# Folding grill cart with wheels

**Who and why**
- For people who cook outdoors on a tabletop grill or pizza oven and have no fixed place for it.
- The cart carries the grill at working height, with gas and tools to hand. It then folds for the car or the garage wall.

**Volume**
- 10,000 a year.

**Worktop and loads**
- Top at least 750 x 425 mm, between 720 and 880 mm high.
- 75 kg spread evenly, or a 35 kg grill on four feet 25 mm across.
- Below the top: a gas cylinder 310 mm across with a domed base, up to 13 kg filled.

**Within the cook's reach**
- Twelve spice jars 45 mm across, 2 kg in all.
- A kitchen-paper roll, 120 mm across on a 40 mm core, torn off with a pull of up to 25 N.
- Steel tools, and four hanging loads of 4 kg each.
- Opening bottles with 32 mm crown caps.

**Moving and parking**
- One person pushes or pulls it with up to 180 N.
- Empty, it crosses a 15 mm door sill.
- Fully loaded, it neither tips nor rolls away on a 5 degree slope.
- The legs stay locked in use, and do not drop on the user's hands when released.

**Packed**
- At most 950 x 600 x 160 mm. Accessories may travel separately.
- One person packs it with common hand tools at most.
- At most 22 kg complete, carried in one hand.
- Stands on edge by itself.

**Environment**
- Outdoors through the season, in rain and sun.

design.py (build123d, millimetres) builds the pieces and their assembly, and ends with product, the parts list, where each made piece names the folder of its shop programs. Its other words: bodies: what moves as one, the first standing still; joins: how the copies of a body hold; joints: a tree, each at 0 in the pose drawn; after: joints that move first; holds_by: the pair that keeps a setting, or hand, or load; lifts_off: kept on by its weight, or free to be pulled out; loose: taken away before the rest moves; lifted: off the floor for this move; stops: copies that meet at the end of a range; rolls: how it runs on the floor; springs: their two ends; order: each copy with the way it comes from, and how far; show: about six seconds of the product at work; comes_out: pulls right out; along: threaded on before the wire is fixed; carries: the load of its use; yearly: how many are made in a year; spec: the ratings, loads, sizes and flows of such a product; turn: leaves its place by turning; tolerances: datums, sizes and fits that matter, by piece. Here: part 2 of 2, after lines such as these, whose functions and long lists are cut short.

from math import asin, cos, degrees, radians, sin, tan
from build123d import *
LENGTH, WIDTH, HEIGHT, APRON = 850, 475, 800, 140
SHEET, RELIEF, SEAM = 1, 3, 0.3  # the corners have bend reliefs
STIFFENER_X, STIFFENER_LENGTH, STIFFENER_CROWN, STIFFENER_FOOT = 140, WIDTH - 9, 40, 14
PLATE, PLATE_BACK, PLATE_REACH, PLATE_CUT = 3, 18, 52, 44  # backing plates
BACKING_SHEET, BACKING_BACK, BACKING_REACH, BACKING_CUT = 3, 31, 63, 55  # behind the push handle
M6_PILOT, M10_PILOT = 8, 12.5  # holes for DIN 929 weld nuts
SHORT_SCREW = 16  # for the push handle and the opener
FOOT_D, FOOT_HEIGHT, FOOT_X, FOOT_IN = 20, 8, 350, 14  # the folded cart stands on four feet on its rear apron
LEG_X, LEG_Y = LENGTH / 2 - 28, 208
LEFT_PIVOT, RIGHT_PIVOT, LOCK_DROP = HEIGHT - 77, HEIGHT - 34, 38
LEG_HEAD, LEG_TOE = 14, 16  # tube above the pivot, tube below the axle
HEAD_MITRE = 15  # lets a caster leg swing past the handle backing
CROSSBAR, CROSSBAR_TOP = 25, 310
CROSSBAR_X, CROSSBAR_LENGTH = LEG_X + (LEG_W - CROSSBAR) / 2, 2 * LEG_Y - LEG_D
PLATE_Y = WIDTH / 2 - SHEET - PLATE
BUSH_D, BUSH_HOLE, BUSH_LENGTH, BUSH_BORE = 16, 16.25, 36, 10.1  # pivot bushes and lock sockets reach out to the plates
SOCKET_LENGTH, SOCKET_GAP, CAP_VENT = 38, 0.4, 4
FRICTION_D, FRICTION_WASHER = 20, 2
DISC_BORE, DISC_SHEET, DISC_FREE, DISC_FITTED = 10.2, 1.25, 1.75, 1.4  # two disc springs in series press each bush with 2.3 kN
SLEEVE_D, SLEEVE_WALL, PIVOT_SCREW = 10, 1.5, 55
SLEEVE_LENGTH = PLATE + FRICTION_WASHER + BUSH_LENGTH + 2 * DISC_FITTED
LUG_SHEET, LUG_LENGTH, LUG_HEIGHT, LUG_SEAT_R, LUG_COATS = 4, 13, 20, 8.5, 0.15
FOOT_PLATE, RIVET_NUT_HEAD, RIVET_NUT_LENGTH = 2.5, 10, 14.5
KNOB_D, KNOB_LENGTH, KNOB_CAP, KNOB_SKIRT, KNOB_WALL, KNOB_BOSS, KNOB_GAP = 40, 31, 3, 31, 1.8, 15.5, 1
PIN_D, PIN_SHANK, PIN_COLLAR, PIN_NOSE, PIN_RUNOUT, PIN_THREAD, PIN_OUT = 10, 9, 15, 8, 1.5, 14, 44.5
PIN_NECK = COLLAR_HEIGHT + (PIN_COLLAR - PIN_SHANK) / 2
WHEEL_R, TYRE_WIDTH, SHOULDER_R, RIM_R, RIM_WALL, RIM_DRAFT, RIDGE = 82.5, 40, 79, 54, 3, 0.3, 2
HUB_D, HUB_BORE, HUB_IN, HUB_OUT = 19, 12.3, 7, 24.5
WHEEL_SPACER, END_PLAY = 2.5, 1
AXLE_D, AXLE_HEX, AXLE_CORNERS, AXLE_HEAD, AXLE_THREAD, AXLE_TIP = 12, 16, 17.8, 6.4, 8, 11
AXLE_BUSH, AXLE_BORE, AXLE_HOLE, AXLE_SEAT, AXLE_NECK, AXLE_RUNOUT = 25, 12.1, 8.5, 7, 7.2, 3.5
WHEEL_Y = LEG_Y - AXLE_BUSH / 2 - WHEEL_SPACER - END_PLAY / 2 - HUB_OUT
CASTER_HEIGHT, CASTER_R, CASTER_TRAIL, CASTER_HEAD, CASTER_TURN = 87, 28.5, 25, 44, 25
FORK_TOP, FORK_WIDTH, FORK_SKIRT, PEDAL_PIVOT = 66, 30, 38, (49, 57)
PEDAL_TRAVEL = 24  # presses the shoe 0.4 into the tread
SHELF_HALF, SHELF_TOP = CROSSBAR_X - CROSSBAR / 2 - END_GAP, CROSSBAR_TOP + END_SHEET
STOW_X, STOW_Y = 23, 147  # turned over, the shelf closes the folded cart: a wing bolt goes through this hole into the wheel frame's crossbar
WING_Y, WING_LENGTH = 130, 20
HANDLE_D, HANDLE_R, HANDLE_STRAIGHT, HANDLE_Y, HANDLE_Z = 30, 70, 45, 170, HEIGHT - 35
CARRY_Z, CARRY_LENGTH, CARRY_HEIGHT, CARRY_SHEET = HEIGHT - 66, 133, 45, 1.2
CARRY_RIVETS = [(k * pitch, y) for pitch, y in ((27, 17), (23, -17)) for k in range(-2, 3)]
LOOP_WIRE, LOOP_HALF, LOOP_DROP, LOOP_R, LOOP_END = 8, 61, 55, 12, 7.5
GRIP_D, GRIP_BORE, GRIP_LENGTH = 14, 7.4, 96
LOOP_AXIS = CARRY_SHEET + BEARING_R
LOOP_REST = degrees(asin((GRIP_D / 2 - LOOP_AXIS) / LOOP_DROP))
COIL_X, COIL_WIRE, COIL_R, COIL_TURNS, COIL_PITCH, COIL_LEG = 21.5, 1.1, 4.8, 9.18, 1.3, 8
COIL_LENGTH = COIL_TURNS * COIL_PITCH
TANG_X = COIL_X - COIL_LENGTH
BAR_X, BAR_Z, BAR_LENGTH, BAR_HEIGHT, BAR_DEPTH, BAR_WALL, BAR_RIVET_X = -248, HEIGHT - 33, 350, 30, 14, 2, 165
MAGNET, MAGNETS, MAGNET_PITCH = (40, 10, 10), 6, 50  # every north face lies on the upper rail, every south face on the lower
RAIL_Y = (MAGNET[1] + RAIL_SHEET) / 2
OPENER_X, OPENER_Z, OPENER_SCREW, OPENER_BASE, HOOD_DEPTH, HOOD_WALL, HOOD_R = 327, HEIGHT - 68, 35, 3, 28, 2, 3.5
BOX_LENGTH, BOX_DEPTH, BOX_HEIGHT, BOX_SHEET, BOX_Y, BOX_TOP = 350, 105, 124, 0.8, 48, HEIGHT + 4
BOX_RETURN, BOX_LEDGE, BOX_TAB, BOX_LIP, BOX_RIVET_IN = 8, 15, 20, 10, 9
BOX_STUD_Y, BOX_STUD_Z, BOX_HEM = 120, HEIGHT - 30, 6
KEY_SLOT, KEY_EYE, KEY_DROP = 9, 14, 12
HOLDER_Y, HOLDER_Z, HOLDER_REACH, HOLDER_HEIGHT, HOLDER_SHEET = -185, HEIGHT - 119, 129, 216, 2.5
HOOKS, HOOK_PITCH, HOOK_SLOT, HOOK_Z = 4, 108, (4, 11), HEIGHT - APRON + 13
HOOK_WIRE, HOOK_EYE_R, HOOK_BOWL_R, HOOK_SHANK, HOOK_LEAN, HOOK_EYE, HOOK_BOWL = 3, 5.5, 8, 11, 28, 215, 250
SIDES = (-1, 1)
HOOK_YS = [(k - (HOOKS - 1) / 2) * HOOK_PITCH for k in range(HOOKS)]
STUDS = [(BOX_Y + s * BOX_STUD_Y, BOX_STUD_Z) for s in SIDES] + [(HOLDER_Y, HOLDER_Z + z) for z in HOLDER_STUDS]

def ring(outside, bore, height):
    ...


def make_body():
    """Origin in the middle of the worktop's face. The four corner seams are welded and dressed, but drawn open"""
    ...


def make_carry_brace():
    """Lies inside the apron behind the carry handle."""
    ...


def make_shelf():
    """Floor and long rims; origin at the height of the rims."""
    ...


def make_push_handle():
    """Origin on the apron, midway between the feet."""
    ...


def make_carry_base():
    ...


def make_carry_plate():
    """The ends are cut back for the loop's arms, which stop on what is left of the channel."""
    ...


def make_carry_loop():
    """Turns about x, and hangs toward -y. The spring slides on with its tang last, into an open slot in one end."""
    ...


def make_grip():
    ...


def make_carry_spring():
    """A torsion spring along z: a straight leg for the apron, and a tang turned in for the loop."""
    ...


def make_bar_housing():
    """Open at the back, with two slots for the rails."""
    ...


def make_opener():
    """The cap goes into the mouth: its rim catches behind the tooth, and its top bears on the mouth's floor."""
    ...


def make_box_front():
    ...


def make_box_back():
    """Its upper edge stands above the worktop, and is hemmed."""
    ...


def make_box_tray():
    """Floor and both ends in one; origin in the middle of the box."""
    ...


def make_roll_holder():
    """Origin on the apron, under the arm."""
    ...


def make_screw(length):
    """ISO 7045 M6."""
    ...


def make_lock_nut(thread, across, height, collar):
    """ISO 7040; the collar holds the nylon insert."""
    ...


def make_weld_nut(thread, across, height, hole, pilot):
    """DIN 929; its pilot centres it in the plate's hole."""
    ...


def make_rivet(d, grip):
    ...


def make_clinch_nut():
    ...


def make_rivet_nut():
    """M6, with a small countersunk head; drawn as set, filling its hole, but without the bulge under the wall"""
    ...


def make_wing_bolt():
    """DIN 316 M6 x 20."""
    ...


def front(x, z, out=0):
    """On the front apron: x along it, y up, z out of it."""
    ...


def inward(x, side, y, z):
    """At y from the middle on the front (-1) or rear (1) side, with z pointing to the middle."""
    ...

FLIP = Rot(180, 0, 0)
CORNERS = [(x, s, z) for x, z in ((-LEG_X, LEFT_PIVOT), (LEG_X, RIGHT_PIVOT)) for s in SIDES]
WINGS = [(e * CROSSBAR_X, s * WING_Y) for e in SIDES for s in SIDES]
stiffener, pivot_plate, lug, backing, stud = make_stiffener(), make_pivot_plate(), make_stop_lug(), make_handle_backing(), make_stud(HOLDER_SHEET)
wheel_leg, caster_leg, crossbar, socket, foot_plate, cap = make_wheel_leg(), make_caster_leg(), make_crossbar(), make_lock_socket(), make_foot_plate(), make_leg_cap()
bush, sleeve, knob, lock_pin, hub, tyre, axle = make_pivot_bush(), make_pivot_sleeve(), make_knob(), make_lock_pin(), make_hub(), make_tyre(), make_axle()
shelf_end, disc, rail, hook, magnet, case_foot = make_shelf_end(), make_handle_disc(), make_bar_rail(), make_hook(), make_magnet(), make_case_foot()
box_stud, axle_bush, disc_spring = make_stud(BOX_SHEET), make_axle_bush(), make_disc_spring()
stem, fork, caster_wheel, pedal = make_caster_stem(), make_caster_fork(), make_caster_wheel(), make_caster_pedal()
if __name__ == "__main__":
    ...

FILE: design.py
    pivot_screw, short_screw, wing_bolt, rivet_nut, clinch_nut = make_screw(PIVOT_SCREW), make_screw(SHORT_SCREW), make_wing_bolt(), make_rivet_nut(), make_clinch_nut()
    pivot_nut, axle_nut = make_lock_nut(6, 10, 5.2, 1.8), make_lock_nut(AXLE_THREAD, 13, 6.8, 2.4)
    handle_nut, caster_nut = make_weld_nut(6, 11, 5, M6_PILOT, 0.75), make_weld_nut(10, 17, 8, M10_PILOT, 1.15)
    pivot_washer, friction_washer, wheel_spacer = ring(18, 6.4, 1.6), ring(FRICTION_D, 10.5, FRICTION_WASHER), ring(24, 13, WHEEL_SPACER)

    carry_rivet, bar_rivet, box_rivet = make_rivet(3, SHEET + 3 * CARRY_SHEET), make_rivet(4, SHEET + BAR_DEPTH), make_rivet(3, 2 * BOX_SHEET)

    pivots = [inward(x, s, WIDTH / 2 - SHEET, z) for x, s, z in CORNERS]
    axles = [inward(-LEG_X, s, LEG_Y + AXLE_BUSH / 2, WHEEL_R) for s in SIDES]
    knobs = [front(x, z - LOCK_DROP, KNOB_GAP) for x, _, z in CORNERS[::2]]
    wheels = [inward(-LEG_X, s, WHEEL_Y, WHEEL_R) * FLIP for s in SIDES]
    casters = [Pos(LEG_X, s * LEG_Y) * Rot(0, 0, CASTER_TURN) for s in SIDES]
    feet = [Pos(LENGTH / 2, s * HANDLE_Y, HANDLE_Z) * Rot(0, 90, 90) for s in SIDES]
    carry, bar, opener = front(0, CARRY_Z), front(BAR_X, BAR_Z), front(OPENER_X, OPENER_Z)
    loop = carry * Pos(0, 0, LOOP_AXIS) * Rot(-LOOP_REST, 0, 0)
    box = Pos(-(LENGTH + BOX_DEPTH) / 2, BOX_Y, BOX_TOP - BOX_HEIGHT / 2)
    box_corners = GridLocations(BOX_DEPTH - 2 * BOX_RIVET_IN, BOX_LENGTH - 2 * BOX_RIVET_IN, 2, 2).locations

    assembly = Compound(children=[
        Pos(0, 0, HEIGHT) * make_body(),  # Body-1
        *[Pos(s * STIFFENER_X, 0, HEIGHT - SHEET) * stiffener for s in SIDES],  # Stiffener
        *[Pos(x, s * (PLATE_Y + PLATE), z) * Rot(90, 0, 0) * Rot(0, 90 + 90 * s, 0) * Rot(0, 0, -90 if x * s > 0 else 180) * pivot_plate for x, s, z in CORNERS],  # Pivot plate
        *[Pos(x, s * (PLATE_Y - LUG_SHEET / 2), z - LOCK_DROP) * Rot(90, 0, 180 if x < 0 else 0) * lug for x, s, z in CORNERS],  # Stop lug
        *[foot * Pos(0, 0, -SHEET - BACKING_SHEET / 2) * Rot(0, 0, 45 * s - 135) * backing for foot, s in zip(feet, SIDES)],  # Handle backing
        carry * Pos(0, 0, -SHEET) * Rot(0, 180, 0) * make_carry_brace(),  # Carry brace-1
        *[Pos(-LENGTH / 2, y, z) * Rot(0, -90, 0) * box_stud for y, z in STUDS[:2]],  # Box stud
        *[Pos(-LENGTH / 2, y, z) * Rot(0, -90, 0) * stud for y, z in STUDS[2:]],  # Hanging stud
        *[inward(e * FOOT_X, 1, WIDTH / 2, z) * case_foot for e in SIDES for z in (HEIGHT - FOOT_IN, HEIGHT - APRON + FOOT_IN)],  # Case foot
        *[Pos(x, s * LEG_Y, z) * wheel_leg for x, s, z in CORNERS[:2]],  # Wheel leg
        *[Pos(x, s * LEG_Y, z) * caster_leg for x, s, z in CORNERS[2:]],  # Caster leg
        *[Pos(e * CROSSBAR_X, 0, CROSSBAR_TOP - CROSSBAR / 2) * crossbar for e in SIDES],  # Crossbar
        *[Pos(x, s * LEG_Y, z + LEG_HEAD) * Rot(0, 0 if x < 0 else HEAD_MITRE, 0) * cap for x, s, z in CORNERS],  # Leg cap
        *[Pos(-LEG_X, s * LEG_Y, WHEEL_R - LEG_TOE - SHEET) * cap for s in SIDES],  # Leg cap
        *[place * Pos(0, 0, PLATE + FRICTION_WASHER) * bush for place in pivots],  # Pivot bush
        *[inward(x, s, PLATE_Y - SOCKET_GAP, z - LOCK_DROP) * socket for x, s, z in CORNERS],  # Lock socket
        *[place * axle_bush for place in axles],  # Axle bush
        *[Pos(LEG_X, s * LEG_Y, CASTER_HEIGHT) * foot_plate for s in SIDES],  # Foot plate
        *[Pos(LEG_X, s * LEG_Y, CASTER_HEIGHT + FOOT_PLATE) * caster_nut for s in SIDES],  # Caster nut
        *[Pos(x, y, CROSSBAR_TOP) * rivet_nut for x, y in WINGS],  # Rivet nut
        Pos(-CROSSBAR_X - CROSSBAR / 2, -STOW_Y, CROSSBAR_TOP - CROSSBAR / 2) * Rot(0, -90, 0) * rivet_nut,  # Rivet nut-5
        *[place * Pos(0, 0, -SHEET) * FLIP * pivot_screw for place in pivots],  # Pivot screw
        *[place * sleeve for place in pivots],  # Pivot sleeve
        *[place * Pos(0, 0, PLATE) * friction_washer for place in pivots],  # Friction washer
        *[place * Pos(0, 0, SLEEVE_LENGTH - DISC_FITTED) * turn * disc_spring for place in pivots for turn in (FLIP, Rot())],  # Disc spring
        *[place * Pos(0, 0, SLEEVE_LENGTH) * pivot_washer for place in pivots],  # Pivot washer
        *[place * Pos(0, 0, SLEEVE_LENGTH + 1.6) * pivot_nut for place in pivots],  # Pivot nut
        *[place * knob for place in knobs],  # Lock knob
        *[place * lock_pin for place in knobs],  # Lock pin
        *[place * hub for place in wheels],  # Wheel hub
        *[place * tyre for place in wheels],  # Tyre
        *[place * axle for place in axles],  # Axle
        *[place * Pos(0, 0, z) * wheel_spacer for place in wheels for z in (HUB_OUT + END_PLAY / 2, -HUB_IN - END_PLAY / 2 - WHEEL_SPACER)],  # Wheel spacer
        *[place * FLIP * axle_nut for place in axles],  # Axle nut
        *[place * stem for place in casters],  # Caster stem
        *[place * fork for place in casters],  # Caster fork
        *[place * Pos(CASTER_TRAIL, 0, CASTER_R) * Rot(90, 0, 0) * caster_wheel for place in casters],  # Caster wheel
        *[place * Pos(PEDAL_PIVOT[0], 0, PEDAL_PIVOT[1]) * pedal for place in casters],  # Caster pedal
        Pos(0, 0, SHELF_TOP) * make_shelf(),  # Shelf-1
        *[Pos(e * SHELF_HALF, 0, SHELF_TOP) * Rot(0, 0, 90 - 90 * e) * shelf_end for e in SIDES],  # Shelf end
        *[Pos(x, y, SHELF_TOP) * wing_bolt for x, y in WINGS],  # Wing bolt
        Pos(LENGTH / 2, 0, HANDLE_Z) * make_push_handle(),  # Push handle-1
        *[foot * disc for foot in feet],  # Handle disc
        *[foot * Pos(0, 0, PLATE) * handle_nut for foot in feet],  # Handle nut
        *[foot * Pos(0, 0, -SHEET - BACKING_SHEET) * FLIP * short_screw for foot in feet],  # Short screw
        opener * make_opener(),  # Bottle opener-1
        *[opener * Pos(0, s * OPENER_SCREW, OPENER_BASE) * short_screw for s in SIDES],  # Short screw
        *[opener * Pos(0, s * OPENER_SCREW, -SHEET) * FLIP * clinch_nut for s in SIDES],  # Clinch nut
        carry * make_carry_base(),  # Carry base-1
        carry * Pos(0, 0, CARRY_SHEET) * make_carry_plate(),  # Carry plate-1
        loop * make_carry_loop(),  # Carry loop-1
        loop * Pos(-GRIP_LENGTH / 2, -LOOP_DROP) * Rot(0, 90, 0) * make_grip(),  # Grip-1
        carry * Pos(COIL_X, 0, LOOP_AXIS) * Rot(0, -90, -90) * make_carry_spring(),  # Carry spring-1
        *[carry * Pos(x, y, 2 * CARRY_SHEET) * carry_rivet for x, y in CARRY_RIVETS],  # Carry rivet
        bar * make_bar_housing(),  # Bar housing-1
        *[bar * Pos(0, s * RAIL_Y) * Rot(90, 0, 0) * rail for s in SIDES],  # Bar rail
        *[bar * Pos((k - (MAGNETS - 1) / 2) * MAGNET_PITCH, 0, BAR_DEPTH - BAR_WALL) * magnet for k in range(MAGNETS)],  # Magnet
        *[bar * Pos(s * BAR_RIVET_X, 0, BAR_DEPTH) * bar_rivet for s in SIDES],  # Bar rivet
        box * make_box_tray(),  # Box tray-1
        box * Pos(-BOX_DEPTH / 2, 0) * Rot(0, 90, 90) * make_box_front(),  # Box front-1
        box * Pos(BOX_DEPTH / 2, 0) * Rot(0, -90, -90) * make_box_back(),  # Box back-1
        *[box * turn * corner * Pos(0, 0, BOX_HEIGHT / 2) * box_rivet for turn in (Rot(), FLIP) for corner in box_corners],  # Box rivet
        Pos(-LENGTH / 2, HOLDER_Y, HOLDER_Z) * make_roll_holder(),  # Roll holder-1

        *[Pos((LENGTH - SHEET) / 2, y, HOOK_Z + HOOK_WIRE / 2 - HOOK_EYE_R) * Rot(90, 0, 0) * hook for y in HOOK_YS],  # Hook
    ])


def copies(piece, *numbers):
    return [f"{piece}-{n}" for n in numbers]


def each(piece, count):
    return copies(piece, *range(1, count + 1))


def made(folder, material, finish, **more):
    return {"folder": folder, "material": material, "finish": finish, **more}


def thread(male, d, pitch, start, end):
    return {"threads": [{"male": male, "d": d, "pitch": pitch, "from": [0, 0, start], "to": [0, 0, end]}]}


def put(names, way, travel):
    return {"put": names if isinstance(names, list) else [names], "from": way, "travel": travel}


def inside(names, x, y):
    """Comes up into the body, and then across to its wall."""
    return {"put": names, "path": [[x, y, 0], [0, 0, -150]]}


def group(name, first, *steps):
    return {"group": name, "steps": [{"put": [first]}, *steps]}


PAINT, ZINC, BLACK = "#b9bdc2 paint", "zinc steel", "black plastic"
CASTER = {"bought": "swivel caster 57 with brake, M10 stem, 50 kg"}  # the stem goes in with thread lock
UP, DOWN, LEFT, RIGHT, FRONT, REAR = [0, 0, 1], [0, 0, -1], [-1, 0, 0], [1, 0, 0], [0, -1, 0], [0, 1, 0]
ENDS = ((1, "front", -1), (2, "rear", 1))
TRAIL, CASTER_AXIS = Vector(1, 0).rotate(Axis.Z, CASTER_TURN), Vector(0, 1).rotate(Axis.Z, CASTER_TURN)
LOCK_TURNS, WING_TURNS = 40, 22
SHELF_LIFT, SHELF_SWING, LOOP_SWING = 50, 15, 89
# With its wheels on, the frame folds until they meet the top; without them, until it meets the other frame. The lock pin's nose finds its hole either way
WHEEL_FOLD = 90 - degrees(asin((LEFT_PIVOT + WHEEL_R + SHEET - HEIGHT) / (LEFT_PIVOT - WHEEL_R)))
WINGS_OUT = {f"wing bolt {n}": 360 * WING_TURNS for n in range(1, 5)}
KNOBS_OUT = {f"knob {n}": 360 * LOCK_TURNS for n in (1, 2)}
CASTERS_IN = {f"{end} swivel": -90 * s - CASTER_TURN for _, end, s in ENDS}
FREED = {**WINGS_OUT, "shelf.slide": SHELF_LIFT, "shelf.turn": SHELF_SWING, **KNOBS_OUT, **CASTERS_IN}

product = {
    "name": "Folding grill cart with wheels",
    "yearly": 10000,
    "pieces": {
        "Body": made("body", "steel DC01", PAINT),
        "Stiffener": made("stiffener", "steel DC01", PAINT),
        "Pivot plate": made("pivot_plate", "mild steel S235", PAINT),
        "Stop lug": made("stop_lug", "mild steel S235", PAINT),
        "Carry brace": made("carry_brace", "mild steel S235", PAINT),
        "Handle backing": made("handle_backing", "mild steel S235", PAINT),
        "Hanging stud": made("stud", "cold-heading steel C10C", ZINC),
        "Box stud": made("box_stud", "cold-heading steel C10C", ZINC),
        "Wheel leg": made("wheel_leg", "mild steel S235", PAINT),
        "Caster leg": made("caster_leg", "mild steel S235", PAINT),
        "Crossbar": made("crossbar", "mild steel S235", PAINT),
        "Lock socket": made("lock_socket", "mild steel S235", PAINT, **thread(False, PIN_D, 1.5, 0, SOCKET_LENGTH)),
        "Axle bush": made("axle_bush", "mild steel S235", PAINT),
        "Foot plate": made("foot_plate", "mild steel S235", PAINT),
        "Leg cap": made("leg_cap", "steel DC01", PAINT),
        "Pivot bush": made("pivot_bush", "mild steel S235", PAINT),
        "Pivot sleeve": made("pivot_sleeve", "mild steel S235", ZINC),
        "Lock knob": made("knob", "PA6-GF30", BLACK),
        "Lock pin": made("lock_pin", "cold-heading steel C10C", ZINC, **thread(True, PIN_D, 1.5, -PIN_NECK - PIN_RUNOUT - PIN_THREAD, -PIN_NECK - PIN_RUNOUT)),
        "Wheel hub": made("hub", "PP", "#6e7278 plastic"),  # a UV-stabilised grade
        "Tyre": made("tyre", "rubber EPDM", "black rubber"),
        "Axle": made("axle", "cold-heading steel C10C", ZINC, **thread(True, AXLE_THREAD, 1.25, -AXLE_TIP, AXLE_RUNOUT)),
        "Shelf": made("shelf", "steel DC01", PAINT),
        "Shelf end": made("shelf_end", "steel DC01", PAINT),
        "Push handle": made("push_handle", "mild steel S235", PAINT),
        "Handle disc": made("handle_disc", "mild steel S235", PAINT),
        "Bottle opener": made("opener", "zinc", "chrome"),
        "Carry base": made("carry_base", "steel DC01", ZINC),
        "Carry plate": made("carry_plate", "steel DC01", ZINC),
        "Carry loop": made("carry_loop", "mild steel S235", ZINC),
        "Grip": made("grip", "rubber EPDM", "black rubber"),
        "Carry spring": made("carry_spring", "stainless spring steel 301", "stainless steel", flexible=True),
        "Bar housing": made("bar_housing", "ASA", BLACK),
        "Bar rail": made("bar_rail", "mild steel S235", ZINC),
        "Box tray": made("box_tray", "steel DC01", PAINT),
        "Box front": made("box_front", "steel DC01", PAINT),
        "Box back": made("box_back", "steel DC01", PAINT),
        "Roll holder": made("roll_holder", "structural steel S355", PAINT),
        "Hook": made("hook", "stainless steel 304", "stainless steel"),  # hard drawn wire that yields at 450 MPa or more
        "Pivot screw": {"bought": "ISO7045 M6x55", "finish": "stainless steel"},
        "Short screw": {"bought": "ISO7045 M6x16", "finish": "stainless steel"},  # with a nylon locking patch
        "Pivot nut": {"bought": "ISO7040 M6"},
        "Axle nut": {"bought": "ISO7040 M8"},
        "Case foot": {"bought": f"FOOT {FOOT_D}x{FOOT_HEIGHT}"},
        "Wheel spacer": {"bought": "NYLON M12"},
        "Clinch nut": {"bought": "CLINCH M6"},
        "Carry rivet": {"bought": "RIVET 3x4.6"},
        "Bar rivet": {"bought": "RIVET 4x15"},  # semi-tubular and set lightly, so that the housing can slide
        "Box rivet": {"bought": "RIVET 3x1.6"},
        "Pivot washer": {"bought": "large washer ISO 7093 M6", "material": "steel", "finish": ZINC},
        "Friction washer": {"bought": "hard fibre washer M10, 20 x 10.5 x 2", "material": "phenolic laminate", "finish": "brown plastic"},
        "Disc spring": {"bought": f"disc spring DIN 2093, 20 x {DISC_BORE} x {DISC_SHEET}, free height {DISC_FREE}, zinc flake", "material": "spring steel", "finish": ZINC},
        "Caster nut": {"bought": "weld nut DIN 929 M10", "material": "mild steel S235", "finish": PAINT, **thread(False, 10, 1.5, 0, 8)},
        "Handle nut": {"bought": "weld nut DIN 929 M6", "material": "mild steel S235", "finish": PAINT, **thread(False, 6, 1, 0, 5)},
        "Rivet nut": {"bought": "rivet nut M6, small countersunk head", "material": "steel", "finish": ZINC, **thread(False, 6, 1, -RIVET_NUT_LENGTH, -RIVET_NUT_LENGTH / 2)},
        "Wing bolt": {"bought": "wing bolt DIN 316 M6x20", "material": "steel", "finish": ZINC, **thread(True, 6, 1, 0, -WING_LENGTH)},
        "Magnet": {"bought": "ferrite block magnet 40 x 10 x 10, magnetised through 10", "material": "ferrite", "finish": "dark grey plastic", "grams": 20},
        "Caster stem": {**CASTER, "material": "steel", "finish": ZINC, **thread(True, 10, 1.5, CASTER_HEIGHT, CASTER_HEIGHT + 15)},
        "Caster fork": {**CASTER, "material": "steel", "finish": ZINC, "grams": 90},
        "Caster wheel": {**CASTER, "material": "TPU", "finish": "black rubber"},
        "Caster pedal": {**CASTER, "material": "steel", "finish": ZINC, "grams": 25},
    },
    "bodies": {
        "body": ["Body-1"],
        "wheel frame": [*each("Wheel leg", 2), "Crossbar-1", *copies("Leg cap", 1, 2, 5, 6), *each("Pivot bush", 2), *each("Lock socket", 2), *copies("Rivet nut", 1, 2, 5),
                        *each("Axle bush", 2), *each("Axle", 2), *each("Wheel spacer", 4), *each("Axle nut", 2)],
        "caster frame": [*each("Caster leg", 2), "Crossbar-2", *copies("Leg cap", 3, 4), *copies("Pivot bush", 3, 4), *copies("Lock socket", 3, 4), *copies("Rivet nut", 3, 4),
                         *each("Foot plate", 2), *each("Caster nut", 2), *each("Caster stem", 2)],
        **{f"knob {n}": [f"Lock knob-{n}", f"Lock pin-{n}"] for n in (1, 2)},
        **{f"wing bolt {n}": [f"Wing bolt-{n}"] for n in range(1, 5)},
        "shelf": ["Shelf-1", *each("Shelf end", 2)],
        **{f"{end} wheel": [f"Wheel hub-{n}", f"Tyre-{n}"] for n, end, _ in ENDS},
        **{f"{end} fork": [f"Caster fork-{n}"] for n, end, _ in ENDS},
        **{f"{end} caster wheel": [f"Caster wheel-{n}"] for n, end, _ in ENDS},
        **{f"{end} pedal": [f"Caster pedal-{n}"] for n, end, _ in ENDS},
        "carry loop": ["Carry loop-1", "Grip-1"],
        "box": ["Box tray-1", "Box front-1", "Box back-1", *each("Box rivet", 8)],
        "roll holder": ["Roll holder-1"],
    },
    "joins": [
        *[[piece, "Body-1", "weld"] for piece in each("Stiffener", 2) + each("Pivot plate", 4) + each("Handle backing", 2) + ["Carry brace-1"]],  # spot welds
        *[["Carry brace-1", piece, "weld"] for piece in each("Stiffener", 2)],
        *[[f"Stop lug-{n}", f"Pivot plate-{n}", "weld"] for n in range(1, 5)],
        *[[piece, "Body-1", "stake"] for piece in each("Hanging stud", 2) + each("Box stud", 2)],
        *[[piece, "Body-1", "glue"] for piece in each("Case foot", 4)],
        *[[piece, "Body-1", "press"] for piece in each("Clinch nut", 2)],
        *[[f"{piece}-{n}", f"Crossbar-{k}", "weld"] for k, piece in ((1, "Wheel leg"), (2, "Caster leg")) for n in (1, 2)],  # MIG
        *[[f"{piece}-{n}", tube, "weld"] for piece in ("Leg cap", "Pivot bush", "Lock socket") for n, tube in enumerate(each("Wheel leg", 2) + each("Caster leg", 2), 1)],
        *[[piece, f"Wheel leg-{n}", "weld"] for n in (1, 2) for piece in (f"Axle bush-{n}", f"Leg cap-{n + 4}")],
        *[[f"Rivet nut-{n}", f"Crossbar-{k}", "crimp"] for n, k in enumerate((1, 1, 2, 2, 1), 1)],
        *[[f"{a}-{n}", f"{b}-{n}", how] for n in (1, 2) for a, b, how in (
            ("Caster nut", "Foot plate", "weld"), ("Foot plate", "Caster leg", "weld"), ("Handle nut", "Handle disc", "weld"),
            ("Lock knob", "Lock pin", "overmould"), ("Tyre", "Wheel hub", "press"))],
        *[[piece, "Shelf-1", "weld"] for piece in each("Shelf end", 2)],
        *[[piece, "Push handle-1", "weld"] for piece in each("Handle disc", 2)],
        ["Grip-1", "Carry loop-1", "press"],
        *[[magnet, piece, "glue"] for magnet in each("Magnet", MAGNETS) for piece in ("Bar housing-1", *each("Bar rail", 2))],  # an elastic glue
        *[[piece, "Body-1", "linked"] for piece in each("Hook", HOOKS)],  # they hang loose in their slots, swing and lift out
    ],
    "joints": [
        *[{"name": f"knob {n}", "type": "screw", "on": "wheel frame" if x < 0 else "caster frame", "moves": f"knob {n}", "at": [x, -WIDTH / 2, z - LOCK_DROP], "axis": FRONT, "pitch": 1.5,
           "range": [0, 360 * LOCK_TURNS], "comes_out": True} for n, (x, _, z) in enumerate(CORNERS[::2], 1)],
        *[{"name": f"wing bolt {n}", "type": "screw", "on": "wheel frame" if x < 0 else "caster frame", "moves": f"wing bolt {n}", "at": [x, y, SHELF_TOP], "axis": UP, "pitch": 1,
           "range": [0, 360 * WING_TURNS], "comes_out": True} for n, (x, y) in enumerate(WINGS, 1)],
        {"name": "shelf", "type": "turn-slide", "on": "body", "moves": "shelf", "at": [0, 0, 5 * HEIGHT], "axis": UP, "about": FRONT, "loose": True,
         "range": {"slide": [0, SHELF_LIFT], "turn": [0, SHELF_SWING]}, "after": {**WINGS_OUT, "shelf.slide": SHELF_LIFT}},
        *[joint for n, end, s in ENDS for joint in (
            {"name": f"{end} wheel", "type": "hinge", "on": "wheel frame", "moves": f"{end} wheel", "at": [-LEG_X, s * WHEEL_Y, WHEEL_R], "axis": REAR},
            {"name": f"{end} swivel", "type": "hinge", "on": "caster frame", "moves": f"{end} fork", "at": [LEG_X, s * LEG_Y, FORK_TOP], "axis": UP},
            {"name": f"{end} caster wheel", "type": "hinge", "on": f"{end} fork", "moves": f"{end} caster wheel",
             "at": TRAIL * CASTER_TRAIL + (LEG_X, s * LEG_Y, CASTER_R), "axis": CASTER_AXIS},
            {"name": f"{end} brake", "type": "hinge", "on": f"{end} fork", "moves": f"{end} pedal", "at": TRAIL * PEDAL_PIVOT[0] + (LEG_X, s * LEG_Y, PEDAL_PIVOT[1]),
             "axis": CASTER_AXIS, "range": [0, PEDAL_TRAVEL], "holds_by": [f"Caster pedal-{n}", f"Caster fork-{n}"]})],
        {"name": "caster frame", "type": "hinge", "on": "body", "moves": "caster frame", "at": [LEG_X, 0, RIGHT_PIVOT], "axis": REAR, "range": [0, 90], "lifted": True,
         "holds_by": ["Friction washer-3", "Pivot bush-3"], "after": FREED},
        {"name": "wheel frame", "type": "hinge", "on": "body", "moves": "wheel frame", "at": [-LEG_X, 0, LEFT_PIVOT], "axis": FRONT, "range": [0, WHEEL_FOLD], "lifted": True,
         "holds_by": ["Friction washer-1", "Pivot bush-1"], "after": {**FREED, "caster frame": 90}},
        *[{"name": name, "type": "slide", "on": "body", "moves": name, "at": [-LENGTH / 2, y, BOX_STUD_Z], "axis": UP, "range": [0, KEY_DROP / 2], "lifts_off": True}
          for name, y in (("box", BOX_Y), ("roll holder", HOLDER_Y))],  # the guided half of the lift; at KEY_DROP they come off over the studs' heads
        {"name": "carry loop", "type": "hinge", "on": "body", "moves": "carry loop", "at": [0, -WIDTH / 2 - LOOP_AXIS, CARRY_Z], "axis": LEFT, "range": [0, LOOP_SWING], "holds_by": "hand"},
    ],
    "stops": [
        {"joint": "caster frame", "at": 0, "between": ["Lock socket-3", "Stop lug-3"]},
        {"joint": "caster frame", "at": 90, "between": ["Caster leg-1", "Stiffener-1"]},
        {"joint": "wheel frame", "at": 0, "between": ["Lock socket-1", "Stop lug-1"]},
        {"joint": "wheel frame", "at": WHEEL_FOLD, "between": ["Tyre-1", "Body-1"]},
        *[{"joint": f"{end} brake", "at": PEDAL_TRAVEL, "between": [f"Caster pedal-{n}", f"Caster wheel-{n}"]} for n, end, _ in ENDS],
        {"joint": "carry loop", "at": 0, "between": ["Grip-1", "Body-1"]},
        {"joint": "carry loop", "at": LOOP_SWING, "between": ["Carry loop-1", "Carry plate-1"]},
    ],
    "springs": [{"copy": "Carry spring-1", "from": ["body", [COIL_X, COIL_LEG - LOOP_AXIS - WIDTH / 2, CARRY_Z - COIL_R]], "to": ["carry loop", [TANG_X, 2 - LOOP_AXIS - WIDTH / 2, CARRY_Z]]}],
    "rolls": {"along": LEFT, "wheels": [[f"{end} {joint}", f"{piece}-{n}"] for n, end, _ in ENDS for joint, piece in (("wheel", "Tyre"), ("caster wheel", "Caster wheel"))]},
    "order": [  # the clinch nuts go into bare sheet, and are plugged for coating; studs and rivet nuts go into the coated weldments
        {"put": ["Body-1"]},
        put(each("Stiffener", 2), DOWN, 150),
        *[inside(copies("Pivot plate", n, n + 2), 0, -20 * s) for n, _, s in ENDS],
        inside(each("Handle backing", 2), -20, 0),
        *[inside(copies("Stop lug", n, n + 2), 0, -20 * s) for n, _, s in ENDS],
        inside(["Carry brace-1"], 0, 20),
        inside(each("Clinch nut", 2), 0, 20),
        put(each("Hanging stud", 2) + each("Box stud", 2), LEFT, 20),
        put(each("Case foot", 4), REAR, 20),
        group("loop", "Carry loop-1", {"put": ["Grip-1"], "along": "Carry loop-1"}, {"put": ["Carry spring-1"], "path": [[COIL_LENGTH / 2 - COIL_X, 0, 0], [0, 0, 30]]}),
        *[put(names, FRONT, 40) for names in ("Carry base-1", "@loop", "Carry plate-1", each("Carry rivet", 10))],
        group("tool bar", "Bar housing-1", put(each("Bar rail", 2), REAR, 30), put(each("Magnet", MAGNETS), REAR, 30)),
        put("@tool bar", FRONT, 40),
        put(each("Bar rivet", 2), FRONT, 40),
        *[group(f"foot {n}", f"Foot plate-{n}", put(f"Caster nut-{n}", UP, 20)) for n in (1, 2)],
        group("wheel frame", "Crossbar-1", *[put(f"{piece}-{n}", [0, s, 0], 50) for piece in ("Wheel leg", "Pivot bush", "Lock socket", "Axle bush") for n, _, s in ENDS],
              put(each("Leg cap", 2), UP, 20), put(copies("Leg cap", 5, 6), DOWN, 20), put(each("Rivet nut", 2), UP, 30), put("Rivet nut-5", LEFT, 30)),
        group("caster frame", "Crossbar-2", *[put(f"{piece}-{n + k}", [0, s, 0], 50) for piece, k in (("Caster leg", 0), ("Pivot bush", 2), ("Lock socket", 2)) for n, _, s in ENDS],
              put(copies("Leg cap", 3, 4), UP, 20), put("@foot 1", DOWN, 20), put("@foot 2", DOWN, 20), put(copies("Rivet nut", 3, 4), UP, 30)),
        inside(["@wheel frame"], 10, 0),
        inside(["@caster frame"], -10, 0),
        *[step for n, (x, s, _) in enumerate(CORNERS, 1) for step in (
            inside([f"Friction washer-{n}"], 40 if x < 0 else -40, 0), inside([f"Pivot sleeve-{n}"], 0, -50 * s), put(f"Pivot screw-{n}", [0, s, 0], 60),
            *[inside([name], 0, -30 * s) for name in (*copies("Disc spring", 2 * n - 1, 2 * n), f"Pivot washer-{n}", f"Pivot nut-{n}")])],
        *[put([f"Caster {piece}-{n}" for piece in ("stem", "fork", "wheel", "pedal")], DOWN, 30) for n in (1, 2)],
        *[step for n in (1, 2) for step in (group(f"knob {n}", f"Lock pin-{n}", put(f"Lock knob-{n}", FRONT, 40)), put(f"@knob {n}", FRONT, 60))],
        *[step for n, end, s in ENDS for step in (
            group(f"{end} tyre", f"Wheel hub-{n}", put(f"Tyre-{n}", [0, -s, 0], 50)),
            group(f"{end} wheel", f"Axle-{n}", *[put(name, [0, s, 0], 100) for name in (f"Wheel spacer-{2 * n}", f"@{end} tyre", f"Wheel spacer-{2 * n - 1}")]),
            put(f"@{end} wheel", [0, -s, 0], 60), put(f"Axle nut-{n}", [0, s, 0], 30))],
        group("shelf", "Shelf-1", put("Shelf end-1", LEFT, 30), put("Shelf end-2", RIGHT, 30)),
        {"put": ["@shelf"], "path": [[0, 0, 40], [LENGTH + 150, 0, 0]]},
        put(each("Wing bolt", 4), UP, 40),
        put("Bottle opener-1", FRONT, 40),
        put(copies("Short screw", 3, 4), FRONT, 40),
        *[group(f"handle end {n}", f"Handle disc-{n}", put(f"Handle nut-{n}", RIGHT, 20)) for n in (1, 2)],
        group("push handle", "Push handle-1", put("@handle end 1", LEFT, 20), put("@handle end 2", LEFT, 20)),
        put("@push handle", RIGHT, 40),
        inside(each("Short screw", 2), -40, 0),
        group("box", "Box tray-1", put("Box front-1", LEFT, 30), put("Box back-1", RIGHT, 30), put(each("Box rivet", 4), UP, 20), put(copies("Box rivet", 5, 6, 7, 8), DOWN, 20)),
        *[{"put": [name], "path": [[0, 0, KEY_DROP], [-40, 0, 0]]} for name in ("Roll holder-1", "@box")],
        {"put": each("Hook", HOOKS), "path": [[3.4, 0, 6.4], [30, 0, 0]]},
    ],
    "show": [
        {"move": {"roll": 40, **{f"{end} swivel": -CASTER_TURN for _, end, _ in ENDS}}, "seconds": 0.3},
        {"move": {"roll": 300}, "seconds": 1},
        {"move": {f"{end} brake": PEDAL_TRAVEL for _, end, _ in ENDS}, "seconds": 0.3},
        {"move": {**WINGS_OUT, **KNOBS_OUT, **CASTERS_IN}, "seconds": 1},
        {"move": {"shelf.slide": SHELF_LIFT}, "seconds": 0.4},
        {"move": {"shelf.turn": SHELF_SWING}, "seconds": 0.8},
        {"move": {"caster frame": 90}, "seconds": 1.2},
        {"move": {"wheel frame": WHEEL_FOLD}, "seconds": 1.2},
        {"move": {"carry loop": LOOP_SWING}, "seconds": 0.6},
    ],
    "carries": [{"on": ["Body-1"], "newtons": 834}, {"on": ["Shelf-1"], "newtons": 147}, *[{"on": [hook], "newtons": 49} for hook in each("Hook", HOOKS)]],
    "tolerances": {piece: {"datums": [[r, 0, 0]], "features": [{"at": [r, 0, length], "place": 0.15}]}  # these two lengths set the disc springs' force
                   for piece, r, length in (("Pivot sleeve", (SLEEVE_D - SLEEVE_WALL) / 2, SLEEVE_LENGTH), ("Pivot bush", (BUSH_D + BUSH_BORE) / 4, BUSH_LENGTH))},
    "spec": {"use": "outdoor", "loads": [{"on": "Push handle-1", "newtons": 200, "way": LEFT}],
             "hot": {"Body-1": 55}},  # the cart has no heater: a grill that stands on it warms the top so far
}
